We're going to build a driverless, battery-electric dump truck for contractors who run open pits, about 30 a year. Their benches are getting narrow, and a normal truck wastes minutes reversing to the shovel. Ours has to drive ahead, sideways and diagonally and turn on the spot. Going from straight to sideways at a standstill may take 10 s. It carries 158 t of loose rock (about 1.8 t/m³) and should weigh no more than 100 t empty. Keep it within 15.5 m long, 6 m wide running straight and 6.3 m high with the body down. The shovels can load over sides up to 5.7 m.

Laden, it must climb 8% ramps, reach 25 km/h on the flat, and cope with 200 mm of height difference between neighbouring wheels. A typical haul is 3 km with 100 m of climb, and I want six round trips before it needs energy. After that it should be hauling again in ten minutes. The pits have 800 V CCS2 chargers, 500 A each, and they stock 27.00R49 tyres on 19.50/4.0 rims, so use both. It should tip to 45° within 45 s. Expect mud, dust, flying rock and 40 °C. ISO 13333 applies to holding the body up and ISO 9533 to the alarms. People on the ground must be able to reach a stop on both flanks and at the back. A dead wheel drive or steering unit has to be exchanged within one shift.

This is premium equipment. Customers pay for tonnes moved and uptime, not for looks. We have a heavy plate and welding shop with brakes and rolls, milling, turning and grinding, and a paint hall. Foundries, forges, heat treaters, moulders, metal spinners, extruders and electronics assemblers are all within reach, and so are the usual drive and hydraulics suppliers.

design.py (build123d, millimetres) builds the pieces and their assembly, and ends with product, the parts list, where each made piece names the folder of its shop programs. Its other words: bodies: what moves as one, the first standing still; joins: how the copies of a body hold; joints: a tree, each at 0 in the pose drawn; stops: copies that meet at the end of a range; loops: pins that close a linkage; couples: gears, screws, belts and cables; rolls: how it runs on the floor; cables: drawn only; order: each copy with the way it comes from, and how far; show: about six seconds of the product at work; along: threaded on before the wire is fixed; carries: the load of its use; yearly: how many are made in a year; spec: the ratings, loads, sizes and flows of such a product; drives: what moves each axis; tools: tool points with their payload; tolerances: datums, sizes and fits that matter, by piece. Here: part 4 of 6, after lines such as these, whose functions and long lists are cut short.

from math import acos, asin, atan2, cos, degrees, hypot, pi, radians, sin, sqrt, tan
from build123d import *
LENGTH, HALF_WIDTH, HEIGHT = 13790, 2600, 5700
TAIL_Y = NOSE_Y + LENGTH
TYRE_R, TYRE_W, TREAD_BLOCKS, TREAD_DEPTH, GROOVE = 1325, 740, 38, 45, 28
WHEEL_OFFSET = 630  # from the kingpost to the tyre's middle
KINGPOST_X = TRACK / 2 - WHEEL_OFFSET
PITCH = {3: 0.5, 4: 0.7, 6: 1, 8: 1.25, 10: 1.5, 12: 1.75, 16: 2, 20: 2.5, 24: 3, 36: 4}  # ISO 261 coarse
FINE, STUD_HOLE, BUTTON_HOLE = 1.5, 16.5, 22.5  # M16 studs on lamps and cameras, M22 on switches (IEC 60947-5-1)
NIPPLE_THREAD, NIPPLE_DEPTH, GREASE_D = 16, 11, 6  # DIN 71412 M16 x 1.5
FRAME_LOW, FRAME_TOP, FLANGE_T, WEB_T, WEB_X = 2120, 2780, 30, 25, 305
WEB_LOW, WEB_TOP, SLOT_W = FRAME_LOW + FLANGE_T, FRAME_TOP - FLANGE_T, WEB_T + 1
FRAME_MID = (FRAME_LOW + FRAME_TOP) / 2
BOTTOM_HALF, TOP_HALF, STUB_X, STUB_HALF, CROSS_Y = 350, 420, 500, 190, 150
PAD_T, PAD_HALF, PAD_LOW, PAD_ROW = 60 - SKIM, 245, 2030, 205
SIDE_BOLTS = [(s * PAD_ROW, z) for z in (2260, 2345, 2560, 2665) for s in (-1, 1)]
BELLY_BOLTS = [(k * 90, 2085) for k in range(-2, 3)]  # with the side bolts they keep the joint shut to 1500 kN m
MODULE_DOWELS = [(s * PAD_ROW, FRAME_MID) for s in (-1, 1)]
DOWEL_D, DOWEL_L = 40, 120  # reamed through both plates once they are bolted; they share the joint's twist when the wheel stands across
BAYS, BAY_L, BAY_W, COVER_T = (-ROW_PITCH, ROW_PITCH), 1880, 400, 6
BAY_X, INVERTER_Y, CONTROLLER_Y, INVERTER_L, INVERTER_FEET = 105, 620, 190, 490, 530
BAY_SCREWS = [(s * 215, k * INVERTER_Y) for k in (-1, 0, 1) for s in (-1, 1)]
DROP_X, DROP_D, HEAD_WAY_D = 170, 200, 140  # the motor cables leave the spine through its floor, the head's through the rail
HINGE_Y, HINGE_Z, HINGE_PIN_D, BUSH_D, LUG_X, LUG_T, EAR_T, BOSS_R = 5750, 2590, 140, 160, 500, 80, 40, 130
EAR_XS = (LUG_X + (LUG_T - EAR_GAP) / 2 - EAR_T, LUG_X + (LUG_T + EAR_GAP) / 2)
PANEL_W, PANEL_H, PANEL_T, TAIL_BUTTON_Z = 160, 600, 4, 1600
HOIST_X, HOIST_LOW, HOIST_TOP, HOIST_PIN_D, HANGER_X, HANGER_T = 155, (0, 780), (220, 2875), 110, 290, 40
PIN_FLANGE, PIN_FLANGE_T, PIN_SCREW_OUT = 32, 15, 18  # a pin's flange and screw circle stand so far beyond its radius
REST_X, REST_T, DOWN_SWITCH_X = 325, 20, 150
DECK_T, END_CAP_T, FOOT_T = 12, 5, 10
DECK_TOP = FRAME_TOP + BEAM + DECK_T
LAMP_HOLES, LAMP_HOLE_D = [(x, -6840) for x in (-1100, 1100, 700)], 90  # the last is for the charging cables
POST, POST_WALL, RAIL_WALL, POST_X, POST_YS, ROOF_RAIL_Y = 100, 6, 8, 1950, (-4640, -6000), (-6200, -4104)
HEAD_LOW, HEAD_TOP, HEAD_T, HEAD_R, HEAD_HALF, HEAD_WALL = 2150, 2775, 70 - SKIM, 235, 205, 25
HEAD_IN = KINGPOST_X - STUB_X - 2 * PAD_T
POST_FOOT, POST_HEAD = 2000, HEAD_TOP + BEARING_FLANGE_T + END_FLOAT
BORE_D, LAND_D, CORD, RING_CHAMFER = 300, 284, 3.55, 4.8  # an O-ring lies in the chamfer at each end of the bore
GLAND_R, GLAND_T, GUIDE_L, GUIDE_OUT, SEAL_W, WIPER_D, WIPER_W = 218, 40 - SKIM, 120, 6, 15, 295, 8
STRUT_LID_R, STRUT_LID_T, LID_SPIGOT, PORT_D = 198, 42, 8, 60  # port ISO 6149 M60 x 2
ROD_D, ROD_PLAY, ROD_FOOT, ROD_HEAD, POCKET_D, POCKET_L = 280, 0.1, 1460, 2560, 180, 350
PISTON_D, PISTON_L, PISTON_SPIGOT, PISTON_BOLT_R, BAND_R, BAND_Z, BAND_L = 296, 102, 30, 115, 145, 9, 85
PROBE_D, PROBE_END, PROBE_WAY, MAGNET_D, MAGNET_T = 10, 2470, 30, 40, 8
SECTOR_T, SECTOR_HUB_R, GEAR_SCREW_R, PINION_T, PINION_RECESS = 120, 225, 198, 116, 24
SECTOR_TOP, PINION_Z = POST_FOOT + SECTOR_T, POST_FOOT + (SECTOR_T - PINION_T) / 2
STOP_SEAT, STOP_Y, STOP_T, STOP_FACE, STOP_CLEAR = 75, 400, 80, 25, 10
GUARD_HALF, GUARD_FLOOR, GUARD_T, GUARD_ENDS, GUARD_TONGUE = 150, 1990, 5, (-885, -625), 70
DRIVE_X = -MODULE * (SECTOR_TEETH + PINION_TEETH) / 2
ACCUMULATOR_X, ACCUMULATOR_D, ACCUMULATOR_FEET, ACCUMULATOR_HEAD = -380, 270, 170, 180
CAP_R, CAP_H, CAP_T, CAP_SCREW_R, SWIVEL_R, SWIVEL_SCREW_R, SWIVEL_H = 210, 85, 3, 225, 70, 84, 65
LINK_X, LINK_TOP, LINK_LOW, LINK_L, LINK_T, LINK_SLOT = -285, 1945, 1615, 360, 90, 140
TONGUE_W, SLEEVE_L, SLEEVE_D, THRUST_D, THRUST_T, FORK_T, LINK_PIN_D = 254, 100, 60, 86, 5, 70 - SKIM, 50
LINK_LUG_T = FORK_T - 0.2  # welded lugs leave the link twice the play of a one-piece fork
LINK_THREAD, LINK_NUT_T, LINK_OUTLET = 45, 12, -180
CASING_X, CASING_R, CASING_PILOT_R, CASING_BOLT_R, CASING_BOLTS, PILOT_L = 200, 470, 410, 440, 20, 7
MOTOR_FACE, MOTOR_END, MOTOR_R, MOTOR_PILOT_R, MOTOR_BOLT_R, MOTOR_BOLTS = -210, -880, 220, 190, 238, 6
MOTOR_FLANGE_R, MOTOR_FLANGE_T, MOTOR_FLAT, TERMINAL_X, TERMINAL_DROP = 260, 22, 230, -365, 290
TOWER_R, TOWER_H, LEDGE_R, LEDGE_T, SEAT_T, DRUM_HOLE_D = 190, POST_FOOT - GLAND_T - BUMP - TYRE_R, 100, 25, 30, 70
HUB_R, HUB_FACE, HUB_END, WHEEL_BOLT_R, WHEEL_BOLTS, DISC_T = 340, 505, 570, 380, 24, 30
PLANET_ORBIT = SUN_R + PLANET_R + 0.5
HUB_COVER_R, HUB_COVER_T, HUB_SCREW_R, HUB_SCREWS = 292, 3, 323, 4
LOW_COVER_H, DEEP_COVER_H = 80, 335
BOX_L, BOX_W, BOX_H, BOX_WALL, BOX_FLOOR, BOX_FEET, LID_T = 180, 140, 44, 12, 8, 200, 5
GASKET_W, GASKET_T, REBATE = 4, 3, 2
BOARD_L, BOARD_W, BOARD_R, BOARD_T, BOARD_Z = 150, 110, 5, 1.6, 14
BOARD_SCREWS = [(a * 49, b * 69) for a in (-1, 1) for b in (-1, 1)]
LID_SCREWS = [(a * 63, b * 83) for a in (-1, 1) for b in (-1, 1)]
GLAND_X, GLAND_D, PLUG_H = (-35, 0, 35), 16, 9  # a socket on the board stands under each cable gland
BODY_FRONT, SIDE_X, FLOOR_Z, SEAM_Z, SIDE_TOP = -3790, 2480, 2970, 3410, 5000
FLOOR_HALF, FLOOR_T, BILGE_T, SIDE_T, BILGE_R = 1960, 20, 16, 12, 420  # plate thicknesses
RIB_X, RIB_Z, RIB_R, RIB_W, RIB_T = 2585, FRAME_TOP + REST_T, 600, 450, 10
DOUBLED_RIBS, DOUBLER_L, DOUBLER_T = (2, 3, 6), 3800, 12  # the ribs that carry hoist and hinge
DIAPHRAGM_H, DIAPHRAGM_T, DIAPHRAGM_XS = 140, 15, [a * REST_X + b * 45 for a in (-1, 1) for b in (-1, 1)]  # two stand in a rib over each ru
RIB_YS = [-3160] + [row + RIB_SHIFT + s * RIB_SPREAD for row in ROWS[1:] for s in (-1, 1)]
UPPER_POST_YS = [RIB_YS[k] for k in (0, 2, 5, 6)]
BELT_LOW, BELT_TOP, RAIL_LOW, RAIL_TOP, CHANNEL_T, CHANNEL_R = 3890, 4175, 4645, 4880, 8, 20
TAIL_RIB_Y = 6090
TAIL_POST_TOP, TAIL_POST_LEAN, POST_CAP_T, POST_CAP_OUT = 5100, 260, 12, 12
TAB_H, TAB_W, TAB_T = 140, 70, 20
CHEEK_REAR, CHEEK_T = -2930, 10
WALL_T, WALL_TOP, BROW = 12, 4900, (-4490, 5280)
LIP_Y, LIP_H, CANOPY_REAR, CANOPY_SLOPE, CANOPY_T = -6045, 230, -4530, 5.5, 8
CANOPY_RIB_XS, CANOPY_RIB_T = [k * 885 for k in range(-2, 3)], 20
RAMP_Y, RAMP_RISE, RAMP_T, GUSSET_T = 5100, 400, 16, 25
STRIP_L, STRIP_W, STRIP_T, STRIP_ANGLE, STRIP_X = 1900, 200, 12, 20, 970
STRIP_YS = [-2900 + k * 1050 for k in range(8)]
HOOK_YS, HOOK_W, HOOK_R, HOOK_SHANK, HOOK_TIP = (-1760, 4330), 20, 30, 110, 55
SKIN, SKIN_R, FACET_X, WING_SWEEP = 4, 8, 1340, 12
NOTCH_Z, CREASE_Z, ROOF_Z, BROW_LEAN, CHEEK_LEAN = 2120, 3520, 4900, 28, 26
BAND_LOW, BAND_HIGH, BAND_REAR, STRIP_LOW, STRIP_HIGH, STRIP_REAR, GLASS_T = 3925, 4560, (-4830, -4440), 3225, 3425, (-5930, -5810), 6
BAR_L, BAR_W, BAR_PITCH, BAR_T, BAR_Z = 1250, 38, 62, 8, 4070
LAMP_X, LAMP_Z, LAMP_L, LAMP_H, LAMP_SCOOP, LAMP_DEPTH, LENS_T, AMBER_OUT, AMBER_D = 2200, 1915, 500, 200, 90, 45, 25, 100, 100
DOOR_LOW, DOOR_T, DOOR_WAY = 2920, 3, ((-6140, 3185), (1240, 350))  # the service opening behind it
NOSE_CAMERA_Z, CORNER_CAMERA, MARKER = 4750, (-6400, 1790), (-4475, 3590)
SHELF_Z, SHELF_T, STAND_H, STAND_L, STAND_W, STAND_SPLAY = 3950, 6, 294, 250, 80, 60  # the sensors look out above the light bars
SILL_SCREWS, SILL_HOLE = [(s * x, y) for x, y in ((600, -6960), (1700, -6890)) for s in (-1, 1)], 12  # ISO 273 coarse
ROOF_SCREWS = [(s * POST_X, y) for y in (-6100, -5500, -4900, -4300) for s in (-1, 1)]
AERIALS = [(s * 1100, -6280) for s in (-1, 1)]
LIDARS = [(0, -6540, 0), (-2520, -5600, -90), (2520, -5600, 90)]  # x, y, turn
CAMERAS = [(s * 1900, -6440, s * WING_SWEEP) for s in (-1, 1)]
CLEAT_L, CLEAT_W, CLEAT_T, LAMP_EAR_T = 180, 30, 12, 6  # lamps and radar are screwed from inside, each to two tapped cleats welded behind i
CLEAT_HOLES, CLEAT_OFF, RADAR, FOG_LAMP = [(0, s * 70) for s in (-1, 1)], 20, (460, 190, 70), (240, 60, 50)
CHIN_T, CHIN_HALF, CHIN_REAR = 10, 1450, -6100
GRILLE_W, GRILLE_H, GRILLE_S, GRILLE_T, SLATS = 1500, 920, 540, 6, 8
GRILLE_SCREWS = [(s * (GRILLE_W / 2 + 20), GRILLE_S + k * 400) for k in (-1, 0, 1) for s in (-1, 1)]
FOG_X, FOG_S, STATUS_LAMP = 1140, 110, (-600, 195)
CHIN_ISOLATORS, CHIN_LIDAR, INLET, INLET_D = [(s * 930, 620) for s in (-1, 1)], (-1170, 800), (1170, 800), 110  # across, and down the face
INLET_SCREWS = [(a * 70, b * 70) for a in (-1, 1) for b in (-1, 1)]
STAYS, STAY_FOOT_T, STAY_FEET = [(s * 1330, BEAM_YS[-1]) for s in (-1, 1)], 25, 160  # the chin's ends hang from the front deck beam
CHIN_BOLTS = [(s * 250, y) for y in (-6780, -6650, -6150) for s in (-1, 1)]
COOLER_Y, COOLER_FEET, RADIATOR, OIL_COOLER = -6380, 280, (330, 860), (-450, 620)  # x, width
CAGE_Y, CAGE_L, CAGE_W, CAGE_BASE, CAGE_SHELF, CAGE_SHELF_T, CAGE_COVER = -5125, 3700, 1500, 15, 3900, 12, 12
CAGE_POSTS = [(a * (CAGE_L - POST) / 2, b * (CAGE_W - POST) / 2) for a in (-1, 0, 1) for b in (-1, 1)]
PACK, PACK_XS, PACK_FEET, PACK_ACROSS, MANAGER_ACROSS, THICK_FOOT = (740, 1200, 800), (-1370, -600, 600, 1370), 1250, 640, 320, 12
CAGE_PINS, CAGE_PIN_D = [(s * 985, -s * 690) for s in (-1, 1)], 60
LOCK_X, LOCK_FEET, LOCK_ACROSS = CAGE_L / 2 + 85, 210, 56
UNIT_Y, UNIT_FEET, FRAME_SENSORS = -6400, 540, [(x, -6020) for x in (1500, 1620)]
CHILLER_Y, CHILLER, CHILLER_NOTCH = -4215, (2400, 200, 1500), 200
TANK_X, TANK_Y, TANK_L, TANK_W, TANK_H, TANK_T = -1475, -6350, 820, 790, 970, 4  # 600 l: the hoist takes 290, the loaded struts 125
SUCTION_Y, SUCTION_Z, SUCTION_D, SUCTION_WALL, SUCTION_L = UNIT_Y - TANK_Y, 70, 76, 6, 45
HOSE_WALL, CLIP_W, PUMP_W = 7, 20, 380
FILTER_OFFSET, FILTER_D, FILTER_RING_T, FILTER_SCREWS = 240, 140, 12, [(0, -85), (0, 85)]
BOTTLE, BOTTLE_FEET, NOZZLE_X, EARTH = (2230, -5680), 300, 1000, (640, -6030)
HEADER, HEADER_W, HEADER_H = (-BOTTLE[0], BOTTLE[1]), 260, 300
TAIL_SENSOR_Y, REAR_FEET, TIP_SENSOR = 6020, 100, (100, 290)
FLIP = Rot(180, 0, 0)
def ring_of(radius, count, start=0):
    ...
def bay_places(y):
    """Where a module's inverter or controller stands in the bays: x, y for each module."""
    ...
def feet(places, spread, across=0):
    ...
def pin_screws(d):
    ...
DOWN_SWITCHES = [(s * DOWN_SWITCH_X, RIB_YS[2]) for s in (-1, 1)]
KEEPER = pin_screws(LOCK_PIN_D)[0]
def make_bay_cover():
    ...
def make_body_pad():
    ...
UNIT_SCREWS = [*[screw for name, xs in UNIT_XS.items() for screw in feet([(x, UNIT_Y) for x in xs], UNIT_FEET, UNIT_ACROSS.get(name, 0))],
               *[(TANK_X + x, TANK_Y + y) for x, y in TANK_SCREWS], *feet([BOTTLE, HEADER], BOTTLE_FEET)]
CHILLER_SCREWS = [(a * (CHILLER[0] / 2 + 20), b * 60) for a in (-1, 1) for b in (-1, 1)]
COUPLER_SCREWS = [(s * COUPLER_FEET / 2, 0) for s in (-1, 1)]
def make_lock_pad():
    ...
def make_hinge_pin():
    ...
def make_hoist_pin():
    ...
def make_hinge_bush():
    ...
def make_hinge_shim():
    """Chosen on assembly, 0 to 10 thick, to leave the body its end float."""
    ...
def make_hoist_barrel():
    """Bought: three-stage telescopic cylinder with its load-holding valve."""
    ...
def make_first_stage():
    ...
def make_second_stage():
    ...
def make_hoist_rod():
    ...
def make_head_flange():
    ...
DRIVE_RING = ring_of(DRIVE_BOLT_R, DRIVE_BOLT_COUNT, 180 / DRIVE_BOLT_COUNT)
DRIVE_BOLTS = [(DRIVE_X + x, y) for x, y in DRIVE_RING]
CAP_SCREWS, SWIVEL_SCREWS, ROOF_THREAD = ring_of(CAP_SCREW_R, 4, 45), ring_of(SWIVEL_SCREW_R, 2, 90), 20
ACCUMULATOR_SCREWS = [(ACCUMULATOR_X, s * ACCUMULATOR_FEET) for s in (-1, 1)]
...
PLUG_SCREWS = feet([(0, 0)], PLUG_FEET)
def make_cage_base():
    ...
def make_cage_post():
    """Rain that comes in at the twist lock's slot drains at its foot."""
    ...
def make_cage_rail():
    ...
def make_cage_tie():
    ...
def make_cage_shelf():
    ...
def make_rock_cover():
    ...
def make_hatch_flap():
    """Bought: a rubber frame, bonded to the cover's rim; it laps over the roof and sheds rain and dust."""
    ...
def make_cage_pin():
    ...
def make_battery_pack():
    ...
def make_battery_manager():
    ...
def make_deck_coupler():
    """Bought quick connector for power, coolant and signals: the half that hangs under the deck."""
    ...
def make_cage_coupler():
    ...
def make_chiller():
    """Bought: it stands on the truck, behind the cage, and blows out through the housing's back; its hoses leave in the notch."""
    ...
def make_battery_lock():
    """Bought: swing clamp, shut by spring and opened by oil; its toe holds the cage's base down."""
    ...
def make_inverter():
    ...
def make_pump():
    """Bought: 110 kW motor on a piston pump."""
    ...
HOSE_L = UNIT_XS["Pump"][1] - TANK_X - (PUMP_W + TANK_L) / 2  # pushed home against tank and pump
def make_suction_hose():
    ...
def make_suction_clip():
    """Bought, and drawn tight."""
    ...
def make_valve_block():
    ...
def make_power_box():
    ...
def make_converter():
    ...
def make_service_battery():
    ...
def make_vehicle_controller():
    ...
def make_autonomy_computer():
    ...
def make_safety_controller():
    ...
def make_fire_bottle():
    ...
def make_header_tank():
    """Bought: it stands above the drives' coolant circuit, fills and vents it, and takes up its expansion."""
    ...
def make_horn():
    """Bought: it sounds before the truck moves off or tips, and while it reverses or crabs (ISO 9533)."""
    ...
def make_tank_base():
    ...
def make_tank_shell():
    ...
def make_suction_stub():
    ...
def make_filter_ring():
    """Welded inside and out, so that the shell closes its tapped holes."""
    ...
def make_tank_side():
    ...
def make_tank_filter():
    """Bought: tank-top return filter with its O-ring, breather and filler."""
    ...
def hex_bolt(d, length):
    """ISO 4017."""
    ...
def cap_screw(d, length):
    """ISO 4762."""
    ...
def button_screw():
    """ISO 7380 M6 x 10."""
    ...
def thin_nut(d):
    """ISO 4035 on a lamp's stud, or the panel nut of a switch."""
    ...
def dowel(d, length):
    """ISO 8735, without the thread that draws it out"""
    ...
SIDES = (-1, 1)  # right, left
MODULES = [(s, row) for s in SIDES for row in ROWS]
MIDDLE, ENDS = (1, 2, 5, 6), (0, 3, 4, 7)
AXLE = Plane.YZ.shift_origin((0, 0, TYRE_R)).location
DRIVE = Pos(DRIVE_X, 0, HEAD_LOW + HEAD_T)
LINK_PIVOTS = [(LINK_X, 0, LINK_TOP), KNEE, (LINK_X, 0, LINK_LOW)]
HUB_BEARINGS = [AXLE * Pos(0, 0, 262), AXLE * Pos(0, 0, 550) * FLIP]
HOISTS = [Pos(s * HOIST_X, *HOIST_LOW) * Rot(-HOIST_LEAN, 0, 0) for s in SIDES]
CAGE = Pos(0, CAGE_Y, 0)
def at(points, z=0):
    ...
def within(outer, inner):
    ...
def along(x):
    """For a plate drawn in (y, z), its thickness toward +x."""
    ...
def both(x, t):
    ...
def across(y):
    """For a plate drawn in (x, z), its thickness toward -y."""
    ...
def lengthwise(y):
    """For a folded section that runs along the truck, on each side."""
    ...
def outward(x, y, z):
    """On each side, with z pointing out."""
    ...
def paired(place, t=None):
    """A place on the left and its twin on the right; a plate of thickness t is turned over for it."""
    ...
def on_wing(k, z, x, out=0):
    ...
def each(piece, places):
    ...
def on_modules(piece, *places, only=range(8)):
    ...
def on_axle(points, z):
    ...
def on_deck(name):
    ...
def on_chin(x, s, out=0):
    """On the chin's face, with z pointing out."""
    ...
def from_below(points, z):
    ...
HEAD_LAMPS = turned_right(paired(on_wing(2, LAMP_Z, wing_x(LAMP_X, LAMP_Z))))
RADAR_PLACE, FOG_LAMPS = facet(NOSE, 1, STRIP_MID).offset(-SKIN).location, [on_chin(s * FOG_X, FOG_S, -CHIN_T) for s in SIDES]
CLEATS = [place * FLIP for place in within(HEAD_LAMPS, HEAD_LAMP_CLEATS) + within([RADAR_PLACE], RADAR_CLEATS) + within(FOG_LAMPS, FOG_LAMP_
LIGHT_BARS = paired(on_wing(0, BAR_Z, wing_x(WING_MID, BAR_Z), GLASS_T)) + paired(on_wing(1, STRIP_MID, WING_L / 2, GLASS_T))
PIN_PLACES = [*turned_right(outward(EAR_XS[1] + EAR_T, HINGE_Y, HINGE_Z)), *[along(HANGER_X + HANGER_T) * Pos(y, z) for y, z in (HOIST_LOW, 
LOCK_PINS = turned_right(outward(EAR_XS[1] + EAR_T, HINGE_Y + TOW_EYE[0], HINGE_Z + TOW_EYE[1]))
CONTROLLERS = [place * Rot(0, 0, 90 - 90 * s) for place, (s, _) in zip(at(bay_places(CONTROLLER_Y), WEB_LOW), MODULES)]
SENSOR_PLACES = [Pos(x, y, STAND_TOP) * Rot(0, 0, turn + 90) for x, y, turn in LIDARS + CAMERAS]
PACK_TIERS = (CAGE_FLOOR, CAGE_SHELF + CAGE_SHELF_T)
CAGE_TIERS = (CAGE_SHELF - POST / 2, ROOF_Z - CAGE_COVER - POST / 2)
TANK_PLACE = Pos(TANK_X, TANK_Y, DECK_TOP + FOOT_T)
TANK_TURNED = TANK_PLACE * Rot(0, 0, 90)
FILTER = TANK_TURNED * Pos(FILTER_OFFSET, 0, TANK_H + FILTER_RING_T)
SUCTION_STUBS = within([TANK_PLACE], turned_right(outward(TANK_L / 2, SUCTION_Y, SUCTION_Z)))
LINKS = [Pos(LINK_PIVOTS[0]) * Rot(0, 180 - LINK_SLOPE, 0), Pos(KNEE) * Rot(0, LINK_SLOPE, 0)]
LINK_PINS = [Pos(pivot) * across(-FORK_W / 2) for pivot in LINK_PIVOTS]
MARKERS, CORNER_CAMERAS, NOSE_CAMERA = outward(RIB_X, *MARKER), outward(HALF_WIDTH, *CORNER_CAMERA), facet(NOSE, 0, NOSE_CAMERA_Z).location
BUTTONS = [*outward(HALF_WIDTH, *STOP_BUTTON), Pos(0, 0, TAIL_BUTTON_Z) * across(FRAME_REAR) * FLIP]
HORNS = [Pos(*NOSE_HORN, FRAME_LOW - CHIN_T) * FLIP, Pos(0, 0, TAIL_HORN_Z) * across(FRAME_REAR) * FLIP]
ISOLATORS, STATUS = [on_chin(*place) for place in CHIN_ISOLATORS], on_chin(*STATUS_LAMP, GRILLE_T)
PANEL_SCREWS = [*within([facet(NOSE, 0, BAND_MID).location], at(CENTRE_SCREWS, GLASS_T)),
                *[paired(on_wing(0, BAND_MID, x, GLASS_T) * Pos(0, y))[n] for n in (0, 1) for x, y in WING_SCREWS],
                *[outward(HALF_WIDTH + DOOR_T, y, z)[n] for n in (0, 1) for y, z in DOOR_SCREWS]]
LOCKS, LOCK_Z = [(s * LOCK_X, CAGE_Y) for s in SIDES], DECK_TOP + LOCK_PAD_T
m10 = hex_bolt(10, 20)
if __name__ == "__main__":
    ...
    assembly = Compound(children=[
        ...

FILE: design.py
        *each(make_skirt_cap(), lengthwise(MARKER[0])),  # Skirt cap
        *each(make_skirt_web(), [place for y in (RIB_T - RIB_W / 2, RIB_W / 2) for place in paired(across(MARKER[0] + y), RIB_T)]),  # Skirt web
        *each(make_cage_pin(), within([CAGE], at(CAGE_PINS, DECK_TOP))),  # Cage pin
        *each(make_lock_pad(), at(LOCKS, DECK_TOP)),  # Lock pad
        *each(make_deck_grommet(), at(LAMP_HOLES, DECK_TOP - DECK_T)),  # Deck grommet
        *on_modules(make_rail_grommet(), Pos(0, 0, FRAME_MID) * along(WEB_X + WEB_T - KINGPOST_X) * FLIP),  # Rail grommet
        *each(make_cable_transit(), [Pos(s * DROP_X, row, FRAME_LOW) * Rot(0, 0, 180 * (k % 2 == 0)) for k, (s, row) in enumerate(MODULES)]),  # Cable transit
        *each(make_body_pad(), at([(s * REST_X, y) for y in RIB_YS for s in SIDES], FRAME_TOP)),  # Body pad
        *each(make_down_switch(), at(DOWN_SWITCHES, FRAME_TOP)),  # Down switch
        *each(make_frame_sensor(), at(FRAME_SENSORS, DECK_TOP)),  # Frame sensor
        *each(make_inverter(), at(bay_places(INVERTER_Y), WEB_LOW)),  # Inverter
        *each(cap_screw(10, 25), at(feet(bay_places(INVERTER_Y), INVERTER_FEET), WEB_LOW + 10) + at(feet(bay_places(CONTROLLER_Y), BOX_FEET), WEB_LOW + BOX_FOOT)),  # Bay screw
        *each(make_controller_box(), CONTROLLERS),  # Controller box
        *each(make_controller_board(), within(CONTROLLERS, [Pos(0, 0, BOARD_Z)])),  # Controller board
        *each(cap_screw(4, 8), within(CONTROLLERS, at(BOARD_SCREWS, BOARD_Z + BOARD_T))),  # Board screw
        *each(make_lid_gasket(), within(CONTROLLERS, [Pos(0, 0, BOX_H - REBATE)])),  # Lid gasket
        *each(make_controller_lid(), within(CONTROLLERS, [Pos(0, 0, BOX_H)])),  # Controller lid
        *each(cap_screw(4, 12), within(CONTROLLERS, at(LID_SCREWS, BOX_H + LID_T))),  # Lid screw
        *each(make_cable_gland(), within(CONTROLLERS, at([(x, 0) for x in GLAND_X], BOX_H + LID_T))),  # Cable gland
        *each(make_bay_cover(), at([(0, bay) for bay in BAYS], FRAME_TOP)),  # Bay cover
        *each(m10, at([(x, bay + y) for bay in BAYS for x, y in BAY_SCREWS], FRAME_TOP + COVER_T)),  # Cover screw

        *on_modules(make_head_flange(), along(-HEAD_IN - PAD_T)),  # Head flange
        *on_modules(make_head_floor(), Pos(0, 0, HEAD_LOW)),  # Head floor
        *on_modules(make_head_roof(), Pos(0, 0, HEAD_TOP - HEAD_T)),  # Head roof
        *on_modules(make_head_tube(), Pos(0, 0, HEAD_LOW + HEAD_T)),  # Head tube
        *on_modules(make_head_side(), *[Pos(0, 0, HEAD_LOW + HEAD_T) * across(y) for y in (-CROSS_Y, CROSS_Y + HEAD_WALL)]),  # Head side
        *on_modules(cap_screw(36, 110), *within([along(-HEAD_IN)], at(SIDE_BOLTS) + from_below(BELLY_BOLTS, -2 * PAD_T))),  # Module bolt
        *on_modules(dowel(DOWEL_D, DOWEL_L), *within([along(-HEAD_IN - PAD_T - DOWEL_L / 2)], at(MODULE_DOWELS))),  # Module dowel
        *on_modules(make_kingpost_bush(), Pos(0, 0, HEAD_LOW), Pos(0, 0, HEAD_TOP) * FLIP),  # Kingpost bush
        *on_modules(make_kingpost_seal(), Pos(0, 0, SECTOR_TOP)),  # Kingpost seal
        *on_modules(make_kingpost_cap(), Pos(0, 0, SWIVEL_Z) * FLIP),  # Kingpost cap
        *on_modules(cap_screw(8, 16), *at(CAP_SCREWS, HEAD_TOP + CAP_T)),  # Cap screw
        *on_modules(make_swivel(), Pos(0, 0, SWIVEL_Z)),  # Swivel
        *on_modules(make_swivel_shaft(), Pos(0, 0, LID_TOP)),  # Swivel shaft
        *on_modules(cap_screw(6, 12), *at(SWIVEL_SCREWS, HEAD_TOP + CAP_H)),  # Swivel screw
        *on_modules(make_accumulator(), Pos(ACCUMULATOR_X, 0, HEAD_TOP)),  # Accumulator
        *on_modules(hex_bolt(10, 30), *at(ACCUMULATOR_SCREWS, HEAD_TOP + 15)),  # Accumulator screw
        *on_modules(make_steering_gearbox(), DRIVE),  # Steering gearbox
        *on_modules(make_steering_clutch(), DRIVE),  # Steering clutch
        *on_modules(make_steering_shaft(), DRIVE),  # Steering shaft
        *on_modules(make_steering_sun(), DRIVE),  # Steering sun
        *on_modules(make_steering_stator(), DRIVE),  # Steering stator
        *on_modules(make_steering_rotor(), DRIVE),  # Steering rotor
        *on_modules(make_steering_brake(), DRIVE),  # Steering brake
        *on_modules(hex_bolt(20, 100), *from_below(DRIVE_BOLTS, HEAD_LOW)),  # Drive bolt
        *on_modules(make_pinion(), Pos(DRIVE_X, 0, PINION_Z)),  # Pinion
        *on_modules(make_pinion_washer(), Pos(DRIVE_X, 0, PINION_Z + PINION_RECESS - WASHER_T)),  # Pinion washer
        *on_modules(hex_bolt(16, 45), Pos(DRIVE_X, 0, PINION_Z + PINION_RECESS - WASHER_T) * FLIP),  # Pinion screw
        *on_modules(make_pinion_guard(), Pos()),  # Pinion guard
        *on_modules(m10, *from_below(GUARD_SCREWS, HEAD_LOW - GUARD_T)),  # Guard screw
        *on_modules(make_lubricator(), *from_below([LUBRICATOR], GUARD_FLOOR - GUARD_T)),  # Lubricator
        *on_modules(make_kingpost(), Pos(0, 0, POST_FOOT)),  # Kingpost
        *on_modules(make_strut_lid(), Pos(0, 0, POST_HEAD)),  # Strut lid
        *on_modules(cap_screw(16, 70), *at(POST_RING, LID_TOP)),  # Strut screw
        *on_modules(make_bearing_spacer(), Pos(0, 0, SECTOR_TOP)),  # Bearing spacer
        *on_modules(make_sector_gear(), Pos(0, 0, POST_FOOT)),  # Sector gear
        *on_modules(make_steering_stop(), across(-STOP_Y), across(STOP_Y + STOP_T)),  # Steering stop
        *on_modules(cap_screw(12, 50), *from_below(GEAR_SCREWS, POST_FOOT - GLAND_T + 13)),  # Gear screw
        *on_modules(make_gear_hood(), Pos(0, 0, SECTOR_TOP)),  # Gear hood
        *on_modules(hex_bolt(10, 130), *from_below(HOOD_SCREWS, POST_FOOT)),  # Hood screw
        *on_modules(make_link_lug(), *[Pos(LINK_X, 0, LINK_TOP) * Rot(0, 0, turn) * across(LINK_LUG_T - FORK_W / 2) for turn in (0, 180)]),  # Link lug
        *on_modules(make_gland(), Pos(0, 0, POST_FOOT)),  # Gland
        *on_modules(cap_screw(16, 55), *from_below(POST_RING, POST_FOOT - GLAND_T + 17)),  # Gland screw
        *on_modules(make_guide_bush(), Pos(0, 0, POST_FOOT - GUIDE_OUT)),  # Guide bush
        *on_modules(make_rod_seal(), Pos(0, 0, POST_FOOT - SEAL_SEAT)),  # Rod seal
        *on_modules(make_rod_wiper(), Pos(0, 0, POST_FOOT - GLAND_T)),  # Rod wiper
        *on_modules(make_gland_ring(), Pos(0, 0, POST_FOOT + CORD / 2), Pos(0, 0, POST_HEAD - CORD / 2)),  # Gland ring
        *on_modules(make_strut_rod(), Pos(0, 0, ROD_FOOT)),  # Strut rod
        *on_modules(make_piston(), Pos(0, 0, ROD_HEAD)),  # Piston
        *on_modules(hex_bolt(20, 140), *at(PISTON_RING, ROD_HEAD + PISTON_L)),  # Piston screw
        *on_modules(make_sensor_magnet(), Pos(0, 0, ROD_HEAD + PISTON_L - MAGNET_T)),  # Sensor magnet
        *on_modules(make_guide_band(), *[Pos(0, 0, ROD_HEAD + BAND_Z) * Rot(0, 0, turn) for turn in (0, 180)]),  # Guide band
        *on_modules(make_knuckle(), Plane((CASING_X, 0, TYRE_R), x_dir=(0, -1, 0), z_dir=(-1, 0, 0)).location),  # Knuckle
        *on_modules(make_rod_seat(), Pos(0, 0, ROD_FOOT - SEAT_T)),  # Rod seat
        *on_modules(make_rod_washer(), Pos(0, 0, ROD_WASHER_Z)),  # Rod washer
        *on_modules(hex_bolt(20, 110), Pos(0, 0, ROD_WASHER_Z) * FLIP),  # Rod screw
        *on_modules(make_torque_link(), *LINKS),  # Torque link
        *on_modules(make_link_sleeve(), *within([Pos(pivot) for pivot in LINK_PIVOTS], [across(-TONGUE_W / 2) * FLIP, across(TONGUE_W / 2)])),  # Link sleeve
        *on_modules(make_link_pin(), *LINK_PINS),  # Link pin
        *on_modules(make_link_nut(), *within(LINK_PINS, [Pos(0, 0, -LINK_PIN_L - LINK_NUT_T)])),  # Link nut
        *on_modules(make_grease_nipple(), *within(LINK_PINS, [Pos(0, 0, LINK_PIN_HEAD)])),  # Link nipple
        *on_modules(make_gear_casing(), AXLE),  # Gear casing
        *on_modules(make_gear_hub(), AXLE),  # Gear hub
        *on_modules(make_hub_cone(), *HUB_BEARINGS),  # Hub cone
        *on_modules(make_hub_cup(), *HUB_BEARINGS),  # Hub cup
        *on_modules(make_face_seal(), AXLE * Pos(0, 0, 240)),  # Face seal
        *on_modules(make_planet(), *on_axle(ring_of(PLANET_ORBIT, 3), PLANET_Z)),  # Planet
        *on_modules(make_planet_carrier(), AXLE),  # Planet carrier
        *on_modules(make_sun_shaft(), AXLE),  # Sun shaft
        *on_modules(make_service_brake(), AXLE),  # Service brake
        *on_modules(make_parking_brake(), AXLE, only=MIDDLE),  # Parking brake
        *on_modules(hex_bolt(24, 80), *on_axle(CASING_RING, 240)),  # Casing bolt
        *on_modules(make_motor_housing(), AXLE),  # Motor housing
        *on_modules(make_motor_stator(), AXLE),  # Motor stator
        *on_modules(make_motor_rotor(), AXLE),  # Motor rotor
        *on_modules(make_motor_bearing(), AXLE * Pos(0, 0, MOTOR_END + 3), AXLE * Pos(0, 0, MOTOR_FACE - 27)),  # Motor bearing
        *on_modules(make_resolver(), AXLE),  # Resolver
        *on_modules(cap_screw(16, 45), *within([AXLE], from_below(MOTOR_RING, MOTOR_FACE - MOTOR_FLANGE_T))),  # Motor screw
        *on_modules(make_low_hub_cover(), AXLE * Pos(0, 0, HUB_END + LOW_COVER_H - HUB_COVER_T) * FLIP, only=ENDS),  # Low hub cover
        *on_modules(make_deep_hub_cover(), AXLE * Pos(0, 0, HUB_END + DEEP_COVER_H - HUB_COVER_T) * FLIP, only=MIDDLE),  # Deep hub cover
        *on_modules(m10, *on_axle(HUB_RING, HUB_END + HUB_COVER_T)),  # Hub screw
        *on_modules(make_rim(), AXLE * Pos(0, 0, WHEEL_OFFSET)),  # Rim
        *on_modules(make_side_ring(), AXLE * Pos(0, 0, WHEEL_OFFSET)),  # Side ring
        *on_modules(make_lock_ring(), AXLE * Pos(0, 0, WHEEL_OFFSET)),  # Lock ring
        *on_modules(make_tyre(), AXLE * Pos(0, 0, WHEEL_OFFSET)),  # Tyre
        *on_modules(hex_bolt(24, 60), *on_axle(WHEEL_RING, HUB_FACE + DISC_T)),  # Wheel bolt

        *each(make_hoist_barrel(), HOISTS),  # Hoist barrel
        *each(make_first_stage(), HOISTS),  # First stage
        *each(make_second_stage(), HOISTS),  # Second stage
        *each(make_hoist_rod(), HOISTS),  # Hoist rod
        *each(make_hinge_pin(), PIN_PLACES[:2]),  # Hinge pin
        *each(make_hinge_shim(), outward(EAR_XS[0] + EAR_T, HINGE_Y, HINGE_Z)),  # Hinge shim
        *each(make_grease_nipple(), within(PIN_PLACES[:2], [Pos(0, 0, PIN_FLANGE_T)])),  # Hinge nipple
        *each(make_hoist_pin(), PIN_PLACES[2:]),  # Hoist pin
        *each(hex_bolt(12, 45), [pin * place for pin, d in zip(PIN_PLACES, [HINGE_PIN_D] * 2 + [HOIST_PIN_D] * 2) for place in at(pin_screws(d), PIN_FLANGE_T)] + within(LOCK_PINS, at([KEEPER], PIN_FLANGE_T))),  # Pin screw
        Pos(0, 0, FLOOR_Z) * make_floor(),  # Floor-1
        *each(make_bilge(), lengthwise(BODY_FRONT + BODY_L / 2)),  # Bilge
        *each(make_body_side(), both(SIDE_X - SIDE_T, SIDE_T)),  # Body side
        *each(make_rib_web(), [across(y) for a, b in [(y - RIB_W / 2, y + RIB_W / 2) for y in RIB_YS] + [(TAIL_RIB_Y, TAIL_Y)] for y in (a + RIB_T, b)]),  # Rib web
        *each(make_rib_cap(), [lengthwise(y)[0] for y in RIB_YS]),  # Rib cap
        *each(make_rib_doubler(), at([(0, RIB_YS[k]) for k in DOUBLED_RIBS], RIB_Z + RIB_T)),  # Rib doubler
        *each(make_diaphragm(), [Pos(0, y, RIB_Z + RIB_T + DOUBLER_T * (k in DOUBLED_RIBS)) * along(x - DIAPHRAGM_T / 2) for k, y in enumerate(RIB_YS) for x in DIAPHRAGM_XS]),  # Diaphragm
        lengthwise((TAIL_RIB_Y + TAIL_Y) / 2)[0] * make_tail_cap(),  # Tail cap-1
        *each(make_belt(), lengthwise(sum(BELT_ENDS) / 2)),  # Belt
        *each(make_belt_end(), paired(across(BODY_FRONT), CHANNEL_T)),  # Belt end
        *each(make_top_rail(), lengthwise(sum(RAIL_ENDS) / 2)),  # Top rail
        *each(make_upper_post(), [Plane((s * SIDE_X, y, (BELT_TOP + RAIL_LOW) / 2), x_dir=(0, 0, 1), z_dir=(-s, 0, 0)).location for s in SIDES for y in UPPER_POST_YS]),  # Upper post
        *each(make_tail_post(), both(HALF_WIDTH - RIB_T, RIB_T)),  # Tail post
        *each(make_tail_rim(), at([(s * (SIDE_X + POST_DEPTH / 2), 0) for s in SIDES])),  # Tail rim
        *each(make_post_cap(), at([(s * (SIDE_X - SIDE_T + HALF_WIDTH) / 2, (TAIL_RIB_Y + TAIL_Y) / 2 - TAIL_POST_LEAN) for s in SIDES], TAIL_POST_TOP)),  # Post cap
        *each(make_tail_tab(), within([Pos(0, TAIL_RIB_Y, BELT_LOW)], both(RIB_X - 15 - TAB_T, TAB_T))),  # Tail tab
        *each(make_side_hook(), [place for y in HOOK_YS for place in paired(Pos(SIDE_X + HOOK_W / 2, 0, RAIL_LOW) * across(y), HOOK_W)]),  # Side hook
        across(BODY_FRONT) * make_front_wall(),  # Front wall-1
        *each(make_wall_rib(), [Pos(0, 0, z) * across(BODY_FRONT - WALL_T) for z in WALL_RIB_ZS]),  # Wall rib
        make_brow(),  # Brow-1
        CANOPY_PLANE.location * make_canopy(),  # Canopy-1
        make_canopy_lip(),  # Canopy lip-1
        *each(make_canopy_side(), both(SIDE_X - CANOPY_T, CANOPY_T)),  # Canopy side
        *each(make_canopy_rib(), [along(x - CANOPY_RIB_T / 2) for x in CANOPY_RIB_XS]),  # Canopy rib
        *each(make_cheek(), both(SIDE_X, CHEEK_T) + both(HALF_WIDTH - CHEEK_T, CHEEK_T)),  # Canopy cheek
        *each(make_cheek_edge(), at([(s * (SIDE_X + HALF_WIDTH) / 2, 0) for s in SIDES])),  # Cheek edge
        *each(make_cheek_crown(), at([(s * (SIDE_X + HALF_WIDTH) / 2, 0) for s in SIDES])),  # Cheek crown
        RAMP_PLANE.location * make_ramp(),  # Ramp-1
        across(TAIL_PLATE_Y) * make_tail_plate(),  # Tail plate-1
        *each(make_ramp_gusset(), both(LUG_X + (LUG_T - GUSSET_T) / 2, GUSSET_T)),  # Ramp gusset
        *each(make_wear_strip(), [Pos(s * STRIP_X, y, FLOOR_TOP) * Rot(0, 0, s * STRIP_ANGLE) for y in STRIP_YS for s in SIDES]),  # Wear strip
        *each(make_hinge_lug(), within([Pos(0, HINGE_Y, HINGE_Z)], both(LUG_X, LUG_T))),  # Hinge lug
        *each(make_hinge_bush(), outward(LUG_X, HINGE_Y, HINGE_Z)),  # Hinge bush
        *each(make_hoist_lug(), both(HANGER_X, HANGER_T)),  # Hoist lug
        along(-HANGER_T / 2) * make_middle_lug(),  # Middle lug-1
        *each(make_tip_sensor(), outward(-LUG_X, HINGE_Y + TIP_SENSOR[0], HINGE_Z + TIP_SENSOR[1])),  # Tip sensor

        make_nose(),  # Nose-1
        WING_PLACE * make_left_wing(),  # Left wing-1
        paired(WING_PLACE)[0] * make_right_wing(),  # Right wing-1
        *each(make_housing_side(), both(HALF_WIDTH - SKIN, SKIN)),  # Housing side
        Pos(0, 0, ROOF_Z - SKIN) * make_roof(),  # Roof-1
        Pos(0, 0, DECK_TOP) * make_sill(),  # Sill-1
        Pos(0, 0, SHELF_Z) * make_sensor_shelf(),  # Sensor shelf-1
        *each(make_sensor_stand(), within(SENSOR_PLACES, [Pos(0, 0, -STAND_H)])),  # Sensor stand
        *each(make_side_door(), both(HALF_WIDTH, DOOR_T)),  # Side door
        *each(button_screw(), PANEL_SCREWS),  # Panel screw
        *each(hex_bolt(8, 12), at(ROOF_SCREWS, ROOF_Z)),  # Roof screw

        *each(hex_bolt(10, 25), from_below(SILL_SCREWS, DECK_TOP - DECK_T)),  # Sill screw
        facet(NOSE, 0, BAND_MID).location * make_centre_window(),  # Centre window-1
        *each(make_wing_window(), paired(on_wing(0, BAND_MID, 0), GLASS_T)),  # Wing window
        *each(make_side_window(), both(HALF_WIDTH, GLASS_T)),  # Side window
        facet(NOSE, 1, STRIP_MID).location * make_centre_strip(),  # Centre strip-1
        *each(make_wing_strip(), paired(on_wing(1, STRIP_MID, WING_L / 2))),  # Wing strip
        *each(make_side_strip(), both(HALF_WIDTH + DOOR_T, GLASS_T)),  # Side strip
        *each(make_light_bar(), LIGHT_BARS),  # Light bar
        *each(make_side_light(), both(HALF_WIDTH + GLASS_T, BAR_T)),  # Side light
        *each(make_head_lamp(), HEAD_LAMPS),  # Head lamp
        *each(make_amber_lens(), within(HEAD_LAMPS, [Pos(AMBER_OUT, 0, LENS_T - SKIN - LAMP_DEPTH)])),  # Amber lens
        *each(make_marker_lamp(), MARKERS),  # Marker lamp
        *each(make_corner_camera(), CORNER_CAMERAS),  # Corner camera
        NOSE_CAMERA * make_nose_camera(),  # Nose camera-1
        *each(make_aerial(), at(AERIALS, ROOF_Z)),  # Aerial
        on_chin(*CHIN_LIDAR) * make_chin_lidar(),  # Chin lidar-1
        STATUS * make_status_lamp(),  # Status lamp-1
        *each(thin_nut(16), within([*MARKERS, *CORNER_CAMERAS, NOSE_CAMERA, *at(AERIALS, ROOF_Z), on_chin(*CHIN_LIDAR, SKIN - CHIN_T), on_chin(*STATUS_LAMP, SKIN)], [Pos(0, 0, -SKIN) * FLIP])),  # Stud nut
        RADAR_PLACE * make_radar(),  # Radar-1
        *each(make_lamp_cleat(), CLEATS),  # Lamp cleat
        *each(cap_screw(8, 16), within(CLEATS, at(CLEAT_HOLES, CLEAT_T + LAMP_EAR_T))),  # Lamp screw
        *each(make_lidar(), SENSOR_PLACES[:3]),  # Lidar
        *each(make_camera(), SENSOR_PLACES[3:]),  # Camera
        *each(cap_screw(6, 16), at(turned_feet(LIDARS + CAMERAS, SENSOR_FEET), STAND_TOP + FOOT_T)),  # Sensor screw
        Pos(0, TAIL_SENSOR_Y, WEB_LOW) * Rot(0, 0, 90) * make_tail_sensor(),  # Tail sensor-1
        *each(hex_bolt(10, 25), at([(s * REAR_FEET, TAIL_SENSOR_Y) for s in SIDES], WEB_LOW + 10)),  # Tail screw
        make_chin(),  # Chin-1
        *each(make_chin_side(), both(CHIN_HALF - CHIN_T, CHIN_T)),  # Chin side
        Pos(0, 0, FRAME_LOW - CHIN_T) * make_chin_top(),  # Chin top-1
        *each(make_chin_grommet(), at(LAMP_HOLES, FRAME_LOW - CHIN_T)),  # Chin grommet
        *each(hex_bolt(16, 35), from_below(CHIN_BOLTS + feet(STAYS, STAY_FEET), FRAME_LOW - CHIN_T)),  # Chin bolt
        CHIN_FACE.location * Pos(0, GRILLE_S, -GRILLE_T) * make_grille(),  # Grille-1
        *each(hex_bolt(10, 16), [on_chin(x, s, GRILLE_T) for x, s in GRILLE_SCREWS]),  # Grille screw
        *each(make_fog_lamp(), FOG_LAMPS),  # Fog lamp
        on_chin(*INLET) * make_charging_inlet(),  # Charging inlet-1
        *each(cap_screw(6, 16), within([on_chin(*INLET)], at(INLET_SCREWS, 6))),  # Inlet screw
        Pos(RADIATOR[0], COOLER_Y, FRAME_LOW - CHIN_T) * make_radiator(),  # Radiator-1
        Pos(OIL_COOLER[0], COOLER_Y, FRAME_LOW - CHIN_T) * make_oil_cooler(),  # Oil cooler-1
        *each(m10, from_below(COOLER_SCREWS, FRAME_LOW - CHIN_T - FOOT_T)),  # Cooler screw
        *each(make_stop_button(), BUTTONS),  # Stop button
        *each(make_isolator(), ISOLATORS),  # Isolator
        *each(thin_nut(22), within(BUTTONS, [Pos(0, 0, -SKIN) * FLIP]) + within(ISOLATORS, [Pos(0, 0, -CHIN_T) * FLIP])),  # Switch nut
        *each(make_horn(), HORNS),  # Horn
        *each(thin_nut(16), [place * Pos(0, 0, -t) * FLIP for place, t in zip(HORNS, (CHIN_T, PANEL_T))]),  # Horn nut

        CAGE * Pos(0, 0, DECK_TOP) * make_cage_base(),  # Cage base-1
        *each(make_cage_post(), within([CAGE], at(CAGE_POSTS, CAGE_FLOOR))),  # Cage post
        *each(make_cage_rail(), [CAGE * Pos(x, y, z) * along(POST / 2) for z in CAGE_TIERS for x, y in CAGE_POSTS[:4]]),  # Cage rail
        *each(make_cage_tie(), [CAGE * Pos(x, y, z) * across(-POST / 2) for z in CAGE_TIERS for x, y in CAGE_POSTS[1::2]]),  # Cage tie
        CAGE * Pos(0, 0, CAGE_SHELF) * make_cage_shelf(),  # Cage shelf-1
        CAGE * Pos(0, 0, ROOF_Z - CAGE_COVER) * make_rock_cover(),  # Rock cover-1
        CAGE * Pos(0, 0, ROOF_Z) * make_hatch_flap(),  # Hatch flap-1
        *each(make_battery_pack(), [CAGE * Pos(x, 0, z) for z in PACK_TIERS for x in PACK_XS]),  # Battery pack
        CAGE * Pos(0, 0, PACK_TIERS[1]) * make_battery_manager(),  # Battery manager-1
        CAGE * Pos(0, 0, CAGE_FLOOR) * make_cage_coupler(),  # Cage coupler-1
        *each(hex_bolt(12, 25), within([CAGE], [place for z in PACK_TIERS for place in at(PACK_SCREWS, z + THICK_FOOT)])),  # Pack screw
        *each(m10, within([CAGE], at(PLUG_SCREWS, PACK_TIERS[0] + FOOT_T) + at(MANAGER_SCREWS, PACK_TIERS[1] + FOOT_T))),  # Cage screw
        CAGE * Pos(0, 0, DECK_TOP - DECK_T - 110) * make_deck_coupler(),  # Deck coupler-1
        *each(hex_bolt(10, 25), within([CAGE], at(COUPLER_SCREWS, DECK_TOP))),  # Coupler screw
        Pos(0, CHILLER_Y, DECK_TOP) * make_chiller(),  # Chiller-1
        *each(m10, within([Pos(0, CHILLER_Y)], at(CHILLER_SCREWS, DECK_TOP + FOOT_T))),  # Chiller screw
        *each(make_battery_lock(), [CAGE * Rot(0, 0, 90 - 90 * s) * Pos(LOCK_X, 0, LOCK_Z) for s in SIDES]),  # Battery lock
        *each(hex_bolt(16, 35), at(feet(LOCKS, LOCK_FEET, LOCK_ACROSS), LOCK_Z + THICK_FOOT)),  # Lock screw
        *each(make_pump(), [place * Rot(0, 0, turn) for place, turn in zip(on_deck("Pump"), (0, 180))]),  # Pump
        *each(make_valve_block(), on_deck("Valve block")),  # Valve block
        *each(make_power_box(), on_deck("Power box")),  # Power box
        *each(make_converter(), on_deck("Converter")),  # Converter
        *each(make_service_battery(), on_deck("Service battery")),  # Service battery
        *each(make_vehicle_controller(), on_deck("Vehicle controller")),  # Vehicle controller
        *each(make_autonomy_computer(), on_deck("Autonomy computer")),  # Autonomy computer
        *each(make_safety_controller(), on_deck("Safety controller")),  # Safety controller
        Pos(*BOTTLE, DECK_TOP) * make_fire_bottle(),  # Fire bottle-1
        Pos(*HEADER, DECK_TOP) * make_header_tank(),  # Header tank-1
        TANK_PLACE * Pos(0, 0, -FOOT_T) * make_tank_base(),  # Tank base-1
        TANK_TURNED * make_tank_shell(),  # Tank shell-1
        *each(make_tank_side(), within([TANK_TURNED], both(TANK_W / 2 - 2 * TANK_T, TANK_T))),  # Tank side
        *each(make_suction_stub(), SUCTION_STUBS),  # Suction stub
        *each(make_suction_hose(), SUCTION_STUBS),  # Suction hose
        *each(make_suction_clip(), within(SUCTION_STUBS, [Pos(0, 0, z - CLIP_W / 2) for z in (SUCTION_L / 2, HOSE_L - SUCTION_L / 2)])),  # Suction clip
        FILTER * Pos(0, 0, -FILTER_RING_T) * make_filter_ring(),  # Filter ring-1
        FILTER * make_tank_filter(),  # Tank filter-1
        *each(cap_screw(6, 20), within([FILTER], at(FILTER_SCREWS, FOOT_T))),  # Filter screw
        *each(m10, at(UNIT_SCREWS, DECK_TOP + FOOT_T)),  # Unit screw
        Pos(*EARTH, DECK_TOP) * hex_bolt(10, 10),  # Earth screw-1
    ])


# ================================================================ the product
S355, HARDOX, CRMO = "structural steel S355", "wear steel 450 HB", "alloy steel 42CrMo4"
WHITE, BLACK = "#eef1f0 paint", "#15161a paint"


def made(material, finish, *names):
    return {name: {"folder": name.lower().replace(" ", "_"), "material": material, "finish": finish} for name in names}


def bought(what, kg, finish="dark grey paint", material="steel", **more):
    return {"bought": what, "grams": kg * 1000, "finish": finish, "material": material, **more}


def standard(size, *names):
    return {name: {"bought": size} for name in names}


def female(d, points, top, foot, pitch=None):
    return [{"male": False, "d": d, "pitch": pitch or PITCH[d], "from": [x, y, top], "to": [x, y, foot]} for x, y in points]


def male(d, length, pitch):
    return [{"male": True, "d": d, "pitch": pitch, "from": [0, 0, 0], "to": [0, 0, -length]}]


GEARBOX = "two-stage planetary wheel gearbox 32.6:1, 110 kN m, with hub bearings and spring-applied multi-disc brake 110 kN m"
MOTOR = "liquid-cooled traction motor 800 V 200 kW, 1850 N m, 3200 N m peak, with resolver"
SLEW = "planetary gearbox 180:1 with multi-disc slip clutch 17.8 kN m at its output, dual-wound servo motor 800 V 18 kW, 68 N m, 108 N m peak, holding brake and resolver"
WHEEL = "27.00R49 E-3 tyre on a five-piece 19.50/4.0 rim"
HOIST = "three-stage telescopic hydraulic cylinder 220/200/180 x 4740, 250 bar, with load-holding valve"
SWIVEL = "hydraulic swivel DN40 250 bar with two absolute encoders and a magnetostrictive stroke sensor 24 V, 0 to 10 V over 250 mm"
LAMP = "LED head lamp 24 V 70 W with amber indicator"
COUPLER = "battery quick connector 1000 V 4500 A with two coolant couplings, signal and interlock pins"

pieces = {
    **made(S355, BLACK, "Bottom flange", "Top flange", "Rail", "Cross web", "Module pad", "Keel", "Hanger", "Tail tube", "Hinge ear", "Deck beam", "Deck", "Deck post", "Roof rail",
           "Roof tie", "Cage pin", "Bay cover", "Head flange", "Head floor", "Head roof", "Head tube", "Head side", "Canopy", "Brow",
           "Chin", "Chin side", "Chin top", "Grille", "Cage base", "Cage post", "Cage rail", "Cage tie", "Cage shelf", "Tank base", "Tank shell", "Tank side", "Tube cap", "Beam cap", "Rail cap",
           "Lock pad", "Suction stub", "Filter ring", "Ear stay", "Tail panel", "Chin stay", "Stay foot", "Gear hood", "Pinion guard", "Lamp cleat", "Rod washer"),
    **made(S355, WHITE, "Housing back", "Skirt", "Skirt cap", "Skirt web", "Belt", "Belt end", "Top rail", "Upper post", "Tail post", "Tail rim", "Post cap", "Tail tab", "Diaphragm",
           "Side hook", "Wall rib", "Canopy lip", "Canopy side", "Canopy rib", "Canopy cheek", "Cheek edge", "Cheek crown", "Tail plate", "Hinge lug", "Nose", "Left wing",
           "Right wing", "Housing side", "Side door", "Roof", "Sill", "Sensor shelf", "Sensor stand", "Rock cover"),
    **made(HARDOX, WHITE, "Floor", "Bilge", "Body side", "Front wall", "Ramp", "Wear strip", "Rib web", "Rib cap", "Rib doubler", "Tail cap", "Hoist lug", "Middle lug", "Ramp gusset"),
    **made(CRMO, "blackened steel", "Link pin", "Hinge pin", "Hoist pin", "Lock pin"),
    **made(CRMO, BLACK, "Sector gear", "Link lug", "Torque link", "Knuckle"),
    **made(CRMO, "chrome", "Kingpost", "Strut rod"),
    **made("steel C45", "blackened steel", "Bearing spacer", "Pinion washer", "Gland", "Strut lid", "Piston", "Rod seat", "Hinge shim"),
    **made("case-hardening steel 16MnCr5", "blackened steel", "Pinion"),
    **made("phosphor bronze", "bronze", "Link sleeve", "Hinge bush"),
    **made("steel DC01", "#9a9c9e paint", "Kingpost cap", "Low hub cover", "Deep hub cover"),
    **made("acrylic", "#14181f plastic", "Centre window", "Wing window", "Side window", "Centre strip", "Wing strip", "Side strip"),
    **made("rubber NR", "black rubber", "Body pad"),
    **made("foam", "black rubber", "Lid gasket"),
    **made("aluminium 6061-T6", "aluminium", "Controller box"),
    **made("aluminium 5052-H32", "aluminium", "Controller lid"),
    **made("FR4", "green plastic", "Controller board"),
    **made(S355, BLACK, "Rail doubler"), **made(CRMO, BLACK, "Steering stop"),
    "Gear casing": bought(GEARBOX, 520),
    "Gear hub": bought(GEARBOX, 205, "#9a9c9e paint", threads=female(24, WHEEL_RING, HUB_FACE, 470) + female(10, HUB_RING, HUB_END, HUB_END - 22)),
    "Hub cone": bought(GEARBOX, 42, "steel"), "Hub cup": bought(GEARBOX, 9, "steel"), "Face seal": bought(GEARBOX, 9, "cast iron"), "Planet": bought(GEARBOX, 33, "steel"),
    "Planet carrier": bought(GEARBOX, 125, "steel"), "Sun shaft": bought(GEARBOX, 13, "steel"), "Service brake": bought(GEARBOX, 50), "Parking brake": bought(GEARBOX, 110),
    "Motor housing": bought(MOTOR, 80, BLACK, "aluminium"), "Motor stator": bought(MOTOR, 280, "copper"), "Motor rotor": bought(MOTOR, 180, "steel"),
    "Motor bearing": bought(MOTOR, 1.1, "steel"), "Resolver": bought(MOTOR, 2, "black plastic"),
    "Steering gearbox": bought(SLEW, 75, threads=female(20, DRIVE_RING, 0, 35)), "Steering clutch": bought(SLEW, 8, "steel"),
    "Steering shaft": bought(SLEW, 32, "steel", threads=female(16, [(0, 0)], PINION_FOOT + 1, PINION_FOOT + 50)),
    "Steering sun": bought(SLEW, 25, "steel"), "Steering stator": bought(SLEW, 45), "Steering rotor": bought(SLEW, 20, "steel"), "Steering brake": bought(SLEW, 14, "black paint"),
    "Tyre": bought(WHEEL, 1250, "#232325 rubber", "rubber"), "Rim": bought(WHEEL, 610, "#f5b81c paint"), "Side ring": bought(WHEEL, 100, "#f5b81c paint"), "Lock ring": bought(WHEEL, 20, "#f5b81c paint"),
    "Hoist barrel": bought(HOIST, 210, "black paint"), "First stage": bought(HOIST, 105, "chrome"), "Second stage": bought(HOIST, 95, "chrome"), "Hoist rod": bought(HOIST, 160, "chrome"),
    "Kingpost bush": bought("flanged plain bearing 360 x 380 x 80, bore E7, flange 410 x 12, steel with PTFE fabric", 9, "steel"),
    "Guide bush": bought("plain bearing 280 x 300 x 120, bore E7, steel with PTFE on bronze", 8.5, "bronze"),
    "Kingpost seal": bought("V-ring for a 410 shaft, free bore 380, 30 high, NBR", 0.35, "black rubber", "rubber NBR"),
    "Lubricator": bought("gas-driven automatic lubricator 500 ml of open-gear grease, with slotted nozzle, M16 x 1.5", 1.1, "grey plastic", "PA6", threads=male(NIPPLE_THREAD, NIPPLE_DEPTH - 3, FINE)),
    "Swivel": bought(SWIVEL, 6, "steel", threads=female(6, SWIVEL_SCREWS, 0, -SWIVEL_FLANGE_T)), "Swivel shaft": bought(SWIVEL, 2, "steel", threads=male(PORT_D, PORT_THREAD, 2)),
    "Sensor magnet": bought("ring magnet 40 x 24 x 8 for a stroke sensor", 0.03, "black plastic", "ferrite"),
    "Accumulator": bought("two-stage nitrogen accumulator 24 l 250 bar (6 l charged to 5 bar, 18 l to 34 bar) with 130 bar relief, 24 V levelling valves and pressure sensor", 130, "#2a4a8a paint"),
    "Rod seal": bought("rod seal 280 x 300 x 14 NBR with acetal back-up ring, 250 bar", 0.15, "blue rubber", "rubber NBR"), "Rod wiper": bought("rod wiper 280 x 295 x 8 NBR", 0.07, "black rubber", "rubber NBR"),
    "Guide band": bought("guide band half 290 x 300 x 85, fabric phenolic", 0.25, "brown plastic", "phenolic laminate"),
    "Gland ring": {"bought": "ORING 300x3.55", "material": "rubber NBR"},
    "Hatch flap": bought("weather flap 80 x 6 EPDM, vulcanised into a frame", 6, "black rubber", "rubber EPDM"),
    "Suction hose": bought("oil suction hose 76 x 90 NBR", 0.4, "black rubber", "rubber NBR"), "Suction clip": bought("bolt hose clip 86-91 x 20", 0.08, "zinc steel"),
    "Skirt grommet": bought("cable grommet 6 x 16", 0.003, "black rubber", "rubber EPDM"), "Deck grommet": bought("open grommet 76 x 90 x 12", 0.05, "black rubber", "rubber NBR"),
    "Chin grommet": bought("open grommet 76 x 90 x 10", 0.045, "black rubber", "rubber NBR"), "Cable transit": bought("round cable transit 200, five ways", 3, "black rubber", "rubber NBR"),
    "Rail grommet": bought("open grommet 126 x 140 x 25", 0.13, "black rubber", "rubber NBR"),
    "Link nut": bought("self-locking bearing nut M45 x 1.5", 0.14, "zinc steel", threads=female(LINK_THREAD, [(0, 0)], LINK_NUT_T, 0, FINE)),
    **dict.fromkeys(("Link nipple", "Hinge nipple"), bought("grease nipple DIN 71412 A M16 x 1.5", 0.02, "zinc steel", threads=male(NIPPLE_THREAD, NIPPLE_DEPTH - 3, FINE))),
    "Switch nut": bought("panel nut M22 x 1.5", 0.015, "zinc steel", threads=female(22, [(0, 0)], 6, 0, FINE)),
    "Inverter": bought("liquid-cooled dual inverter 800 V, 450 A traction and 2 x 25 A steering, with branch fuse", 38, "aluminium", "aluminium"),
    "Battery pack": bought("liquid-cooled lithium iron phosphate battery pack 800 V 200 kWh with protection and thermistors", 1280, "#5c6670 paint"),
    "Battery manager": bought("battery management box 800 V 4500 A with contactors, fuses and coolant manifold", 150, "grey paint"),
    "Chiller": bought("battery chiller 60 kW, 800 V 20 kW, with fans and coolant pump", 320, "grey paint", "aluminium"),
    "Cage coupler": bought(COUPLER + ", plug", 35, "orange plastic"),
    "Deck coupler": bought(COUPLER + ", socket", 30, "orange plastic", threads=female(10, COUPLER_SCREWS, 110, 95)),
    "Charging inlet": bought("CCS2 charging inlet 1000 V 500 A with cap and lock", 3, "black plastic", "PA6-GF30"),
    "Battery lock": bought("hydraulic swing clamp 60 kN, spring-shut", 16),
    "Pump": bought("motor pump 800 V 110 kW with inverter, 240 l/min 250 bar", 260, "#2a4a8a paint"),
    "Valve block": bought("hydraulic valve block 24 V for hoist, levelling, brakes and clamps, with 250 bar relief and brake accumulators", 190, "steel"),
    "Power box": bought("distribution box 800 V 4500 A with contactors, fuses and insulation monitor", 180, "grey paint"),
    "Converter": bought("DC converter 800 V to 24 V 250 A", 18, "aluminium", "aluminium"),
    "Service battery": bought("sealed lead battery 24 V 100 Ah with terminal fuse", 60, "black plastic", "PP"),
    "Vehicle controller": bought("vehicle controller 24 V 30 W with dual CAN", 6, "aluminium", "aluminium"),
    "Autonomy computer": bought("autonomy computer 24 V 600 W with satellite receiver and 5G radio", 20, "black paint", "aluminium"),
    "Safety controller": bought("two-channel safety controller 24 V 20 W with radio stop", 6, "yellow paint", "aluminium"),
    "Fire bottle": bought("fire suppression bottle 25 kg with bracket, heat detector line and 24 V release", 55, "red paint"),
    "Fire nozzle": bought("fire suppression nozzle with tee", 0.15, "brass", "brass", threads=male(8, 10, 1.25)),
    "Tank filter": bought("tank-top return filter 630 l/min with breather", 12, "aluminium", "aluminium"),
    "Radiator": bought("radiator 150 kW with 800 V 8 kW fan and coolant pump", 140, "aluminium", "aluminium"),
    "Header tank": bought("coolant header tank 18 l with 1 bar cap and sight glass", 5, "aluminium", "aluminium"),
    "Oil cooler": bought("oil cooler 40 kW with 24 V 600 W fan", 55, "black paint", "aluminium"),
    "Lidar": bought("lidar 200 m 24 V 25 W", 2, "black plastic", "aluminium"), "Camera": bought("stereo camera 24 V 8 W", 1.5, "black plastic", "aluminium"),
    "Radar": bought("77 GHz imaging radar 24 V 20 W", 2.5, "black plastic", "PBT-GF30"),
    "Tail sensor": bought("tail unit 24 V 50 W: lidar, camera and lamps", 4, "black plastic", "aluminium"),
    "Corner camera": bought("dome lidar 30 m with wide-angle camera 24 V 15 W", 0.9, "white plastic", "aluminium", threads=male(16, 20, FINE)),
    "Chin lidar": bought("dome lidar 30 m 24 V 12 W", 0.7, "black plastic", "aluminium", threads=male(16, 20, FINE)),
    "Status lamp": bought("LED status lamp 24 V 3 W", 0.1, "#f0a818 plastic", "PC", threads=male(16, 20, FINE)),
    "Horn": bought("warning horn 24 V 40 W, 118 dB", 0.8, "black plastic", "PA6", threads=male(16, 20, FINE)),
    "Nose camera": bought("flush fisheye camera 24 V 3 W", 0.1, "light grey plastic", "aluminium", threads=male(16, 20, FINE)),
    "Aerial": bought("satellite and 5G aerial", 0.5, "white plastic", "ASA", threads=male(16, 20, FINE)),
    "Marker lamp": bought("LED marker lamp 24 V 2 W", 0.2, "#d8321e plastic", "PC", threads=male(16, 20, FINE)),
    "Tip sensor": bought("inclinometer 24 V with CAN", 0.4, "aluminium", "aluminium", threads=male(12, 20, 1.75)),
    "Frame sensor": bought("inertial unit 24 V with CAN", 0.4, "aluminium", "aluminium", threads=male(12, 10, 1.75)),
    "Down switch": bought("inductive safety sensor 24 V, range 12", 0.1, "zinc steel", threads=male(12, FLANGE_T + 15, 1.75)),
    "Stop button": bought("two-channel emergency stop button 24 V", 0.15, "red plastic", "PA6", threads=male(22, 50, FINE)),
    "Isolator": bought("lockable isolator switch 24 V for panels to 12", 0.3, "black plastic", "PA6", threads=male(22, 50, FINE)),
    "Light bar": bought("triple LED light bar 24 V 40 W", 1.4, "white plastic", "PC"), "Side light": bought("triple LED side light 24 V 50 W", 1.9, "white plastic", "PC"),
    "Head lamp": bought(LAMP, 4, "white plastic", "PC"), "Amber lens": bought(LAMP, 0.2, "#f07818 plastic", "PC"),
    "Fog lamp": bought("LED fog lamp 24 V 20 W", 0.6, "grey plastic", "PC"),
    # Bolts from M20 up and those of the strut are grade 10.9, the others 8.8; every thread in metal goes in with locking compound. The kingpost's cap and swivel are set in flange sealant.
    "Module bolt": bought("socket cap screw M36 x 110, ISO 4762 grade 10.9", 1.35, "zinc steel", threads=male(36, 110, PITCH[36])),
    "Module dowel": bought("hardened dowel pin 40 m6 x 120 with internal thread, ISO 8735", 1.1, "steel"),
    "Panel screw": {"bought": "ISO7380 M6x10", "finish": "blackened steel"},  # only snug on the panes: the compound keeps them
    **standard("ISO4017 M24x80", "Casing bolt"), **standard("ISO4017 M24x60", "Wheel bolt"), **standard("ISO4017 M20x140", "Piston screw"), **standard("ISO4017 M20x100", "Drive bolt"),
    **standard("ISO4017 M20x110", "Rod screw"), **standard("ISO4017 M16x45", "Pinion screw"), **standard("ISO4017 M16x35", "Chin bolt", "Lock screw"), **standard("ISO4017 M12x45", "Pin screw"),
    **standard("ISO4017 M12x25", "Pack screw"), **standard("ISO4017 M10x130", "Hood screw"), **standard("ISO4017 M10x30", "Accumulator screw"),
    **standard("ISO4017 M10x25", "Tail screw", "Sill screw", "Coupler screw"), **standard("ISO4017 M10x20", "Cover screw", "Hub screw", "Cooler screw", "Cage screw", "Unit screw", "Chiller screw", "Guard screw"),
    **standard("ISO4017 M10x16", "Grille screw"), **standard("ISO4017 M10x10", "Earth screw"), **standard("ISO4017 M8x12", "Roof screw"),
    **standard("ISO4762 M16x70", "Strut screw"), **standard("ISO4762 M16x55", "Gland screw"), **standard("ISO4762 M16x45", "Motor screw"), **standard("ISO4762 M12x50", "Gear screw"),
    **standard("ISO4762 M10x25", "Bay screw"), **standard("ISO4762 M8x16", "Cap screw", "Lamp screw"), **standard("ISO4762 M6x20", "Filter screw"), **standard("ISO4762 M6x16", "Sensor screw", "Inlet screw"),
    **standard("ISO4762 M6x12", "Swivel screw"), **standard("ISO4762 M4x12", "Lid screw"), **standard("ISO4762 M4x8", "Board screw"),
    **standard("ISO4035 M16x1.5", "Stud nut", "Horn nut"), **standard("GLAND M16", "Cable gland"),
}
